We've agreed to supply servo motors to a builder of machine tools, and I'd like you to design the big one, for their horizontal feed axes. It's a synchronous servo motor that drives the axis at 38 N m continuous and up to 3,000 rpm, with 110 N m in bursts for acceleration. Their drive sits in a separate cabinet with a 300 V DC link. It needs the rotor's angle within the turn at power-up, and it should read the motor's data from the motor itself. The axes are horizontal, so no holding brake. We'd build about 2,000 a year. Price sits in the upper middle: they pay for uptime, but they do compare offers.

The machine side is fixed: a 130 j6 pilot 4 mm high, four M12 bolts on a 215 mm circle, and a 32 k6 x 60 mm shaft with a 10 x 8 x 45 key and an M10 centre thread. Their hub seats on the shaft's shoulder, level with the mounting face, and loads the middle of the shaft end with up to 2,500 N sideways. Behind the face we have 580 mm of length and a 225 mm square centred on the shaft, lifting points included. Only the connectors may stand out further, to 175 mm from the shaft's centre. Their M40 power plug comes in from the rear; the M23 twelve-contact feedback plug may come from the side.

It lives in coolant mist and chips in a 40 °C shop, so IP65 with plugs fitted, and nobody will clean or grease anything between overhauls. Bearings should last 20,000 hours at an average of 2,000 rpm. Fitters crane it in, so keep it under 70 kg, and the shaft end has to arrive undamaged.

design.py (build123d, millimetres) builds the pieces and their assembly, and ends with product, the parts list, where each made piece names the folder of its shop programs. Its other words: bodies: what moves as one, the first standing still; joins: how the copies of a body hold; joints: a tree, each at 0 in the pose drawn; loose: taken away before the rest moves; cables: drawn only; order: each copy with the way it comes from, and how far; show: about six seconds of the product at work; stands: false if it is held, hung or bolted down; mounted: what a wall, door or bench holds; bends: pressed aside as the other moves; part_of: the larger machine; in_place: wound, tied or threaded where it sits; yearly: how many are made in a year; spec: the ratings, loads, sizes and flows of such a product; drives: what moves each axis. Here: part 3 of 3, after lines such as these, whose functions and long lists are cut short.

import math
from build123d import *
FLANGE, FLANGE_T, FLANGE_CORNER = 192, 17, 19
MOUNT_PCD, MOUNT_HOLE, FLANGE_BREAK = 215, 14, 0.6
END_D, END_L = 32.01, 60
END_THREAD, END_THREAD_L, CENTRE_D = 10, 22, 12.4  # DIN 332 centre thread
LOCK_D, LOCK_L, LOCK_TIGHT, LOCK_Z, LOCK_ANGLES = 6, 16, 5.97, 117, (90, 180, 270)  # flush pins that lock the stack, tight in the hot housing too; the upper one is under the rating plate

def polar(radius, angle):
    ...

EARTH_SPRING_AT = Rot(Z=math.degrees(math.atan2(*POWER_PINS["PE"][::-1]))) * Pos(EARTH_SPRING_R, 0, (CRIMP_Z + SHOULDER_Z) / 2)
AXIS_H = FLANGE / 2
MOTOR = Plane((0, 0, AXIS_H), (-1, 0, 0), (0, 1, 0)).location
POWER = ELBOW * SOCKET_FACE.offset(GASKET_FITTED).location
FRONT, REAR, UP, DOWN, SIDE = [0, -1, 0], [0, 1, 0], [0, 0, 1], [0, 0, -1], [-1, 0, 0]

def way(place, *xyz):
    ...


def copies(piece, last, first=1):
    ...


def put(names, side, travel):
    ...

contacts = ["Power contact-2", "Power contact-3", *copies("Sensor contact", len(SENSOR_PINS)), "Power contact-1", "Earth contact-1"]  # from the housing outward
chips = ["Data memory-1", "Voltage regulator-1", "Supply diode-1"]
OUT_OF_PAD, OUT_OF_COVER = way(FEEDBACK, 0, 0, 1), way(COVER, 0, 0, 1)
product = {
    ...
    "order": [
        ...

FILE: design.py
        # The lock pins follow the stator while the housing is still hot; their chamfers line the pockets up, and the housing shrinks onto them too
        put("@stator", REAR, 400), *[put(f"Lock pin-{k}", way(MOTOR, *polar(1, angle), 0), 20) for k, angle in enumerate(LOCK_ANGLES, 1)],
        put("Dowel-1", FRONT, 12), put("Dowel-2", REAR, 12),
        put("@rotor", FRONT, 455), put(copies("Shield screw", 4), FRONT, 40),
        {"group": "rear shield", "steps": [{"put": ["Rear shield-1"]}, put("Shield O-ring-2", FRONT, 15), put("Wave spring-1", FRONT, 35), put("Bearing O-ring-1", FRONT, 20),
                                           put("Encoder O-ring-1", REAR, 10)]},
        put("@rear shield", REAR, 45), put(copies("Shield screw", 8, 5), REAR, 40),
        put("Shaft seal-1", FRONT, 70),
        {"group": "encoder", "steps": [{"put": ["Encoder case-1", "Encoder shaft-1"]}, put("Torque support-1", FRONT, 20), put(copies("Screw M3x6", 2), FRONT, 15)]},
        put("@encoder", REAR, 20), put("Encoder screw-1", REAR, 55), put(copies("Screw M3x6", 4, 3), REAR, 40),
        {"group": "board", "steps": [{"put": ["Feedback board-1"]}, put(chips, REAR, 10), put(["Socket header-1", "Encoder header-1"], REAR, 10)]},
        put("@board", REAR, 10), put(copies("Screw M3x6", 6, 5), REAR, 15), put("Encoder plug-1", REAR, 10),
        put("Encoder housing-1", REAR, 50), put(copies("Screw M4x14", 4), REAR, 55),
        put("Feedback gasket-1", OUT_OF_PAD, 10), put("Feedback socket-1", OUT_OF_PAD, 15), put(copies("Screw M3x8", 4), OUT_OF_PAD, 30), put("Socket plug-1", REAR, 10),
        {"group": "lid", "steps": [{"put": ["Encoder lid-1"]}, put("Encoder O-ring-2", FRONT, 10)]},
        put("@lid", REAR, 15), put(copies("Screw M3x12", 3), REAR, 25),
        put("Window grommet-1", SIDE, 16), put("Base gasket-1", SIDE, 10), put("Connector base-1", SIDE, 10), put(copies("Serrated washer M4", 4), SIDE, 10), put(copies("Screw M4x12", 4), SIDE, 20),
        put("Earth lug-1", SIDE, 15), put("Lock washer-1", SIDE, 15), put("Earth screw-1", SIDE, 25),
        put("Base gasket-2", SIDE, 10), put("Elbow-1", SIDE, 15), put(copies("Serrated washer M4", 8, 5), SIDE, 50), put(copies("Elbow screw", 4), SIDE, 65),
        {"group": "insert", "steps": [{"put": ["Contact insert-1"]}, put("Earth spring-1", way(POWER * EARTH_SPRING_AT, 1, 0, 0), 5)]},
        {"group": "power socket", "steps": [{"put": ["Power socket-1"]}, put("@insert", REAR, 40)]},
        put("Power gasket-1", REAR, 10), put("@power socket", REAR, 15), put(copies("Serrated washer M3", 6, 3), REAR, 25), put(copies("Screw M3x10", 4), REAR, 35),
        # Each contact is crimped to its lead outside, brought in through the open elbow and latched into the insert from behind
        *[{"put": [contact], "path": [[0, -41, 0], [-40, 0, 0]]} for contact in contacts],
        put("Cover gasket-1", OUT_OF_COVER, 10), put("Elbow cover-1", OUT_OF_COVER, 10), put(copies("Serrated washer M3", 2), OUT_OF_COVER, 20), put(copies("Cover screw", 2), OUT_OF_COVER, 30),
        put("Rating plate-1", UP, 10), put("Hot surface sign-1", UP, 10), put("Eye bolt-1", SIDE, 25), put("Eye bolt-2", [1, 0, 0], 25),
        put("Key-1", DOWN, 10), put("Shaft cap-1", FRONT, 60), put("Power cap-1", REAR, 25), put("Feedback cap-1", OUT_OF_PAD, 20),
    ],
    "show": [{"move": {"cap": 90}, "seconds": 1}, {"move": {"shaft": 90}, "seconds": 0.6}, {"move": {"shaft": 180}, "seconds": 0.6},
             {"move": {"shaft": 1260}, "seconds": 2.3}, {"move": {"shaft": 720}, "seconds": 1.5}],
    "stands": False,
    "mounted": ["Flange shield-1"],
    "part_of": "machine tool feed axis",
    "spec": {
        "size": [None, None, FLANGE], "grams": 59000, "volts": 300, "ip": 65,
        "mates": [["Flange shield-1", f"PCD {MOUNT_PCD}"], ["Shaft-1", f"M{END_THREAD}"]],
        "loads": [{"on": "Shaft-1", "newtons": 2500, "way": [0, 0, -1], "at": [0, -END_L / 2, AXIS_H]}, {"joint": "shaft", "newton_metres": 110}],
    },
}
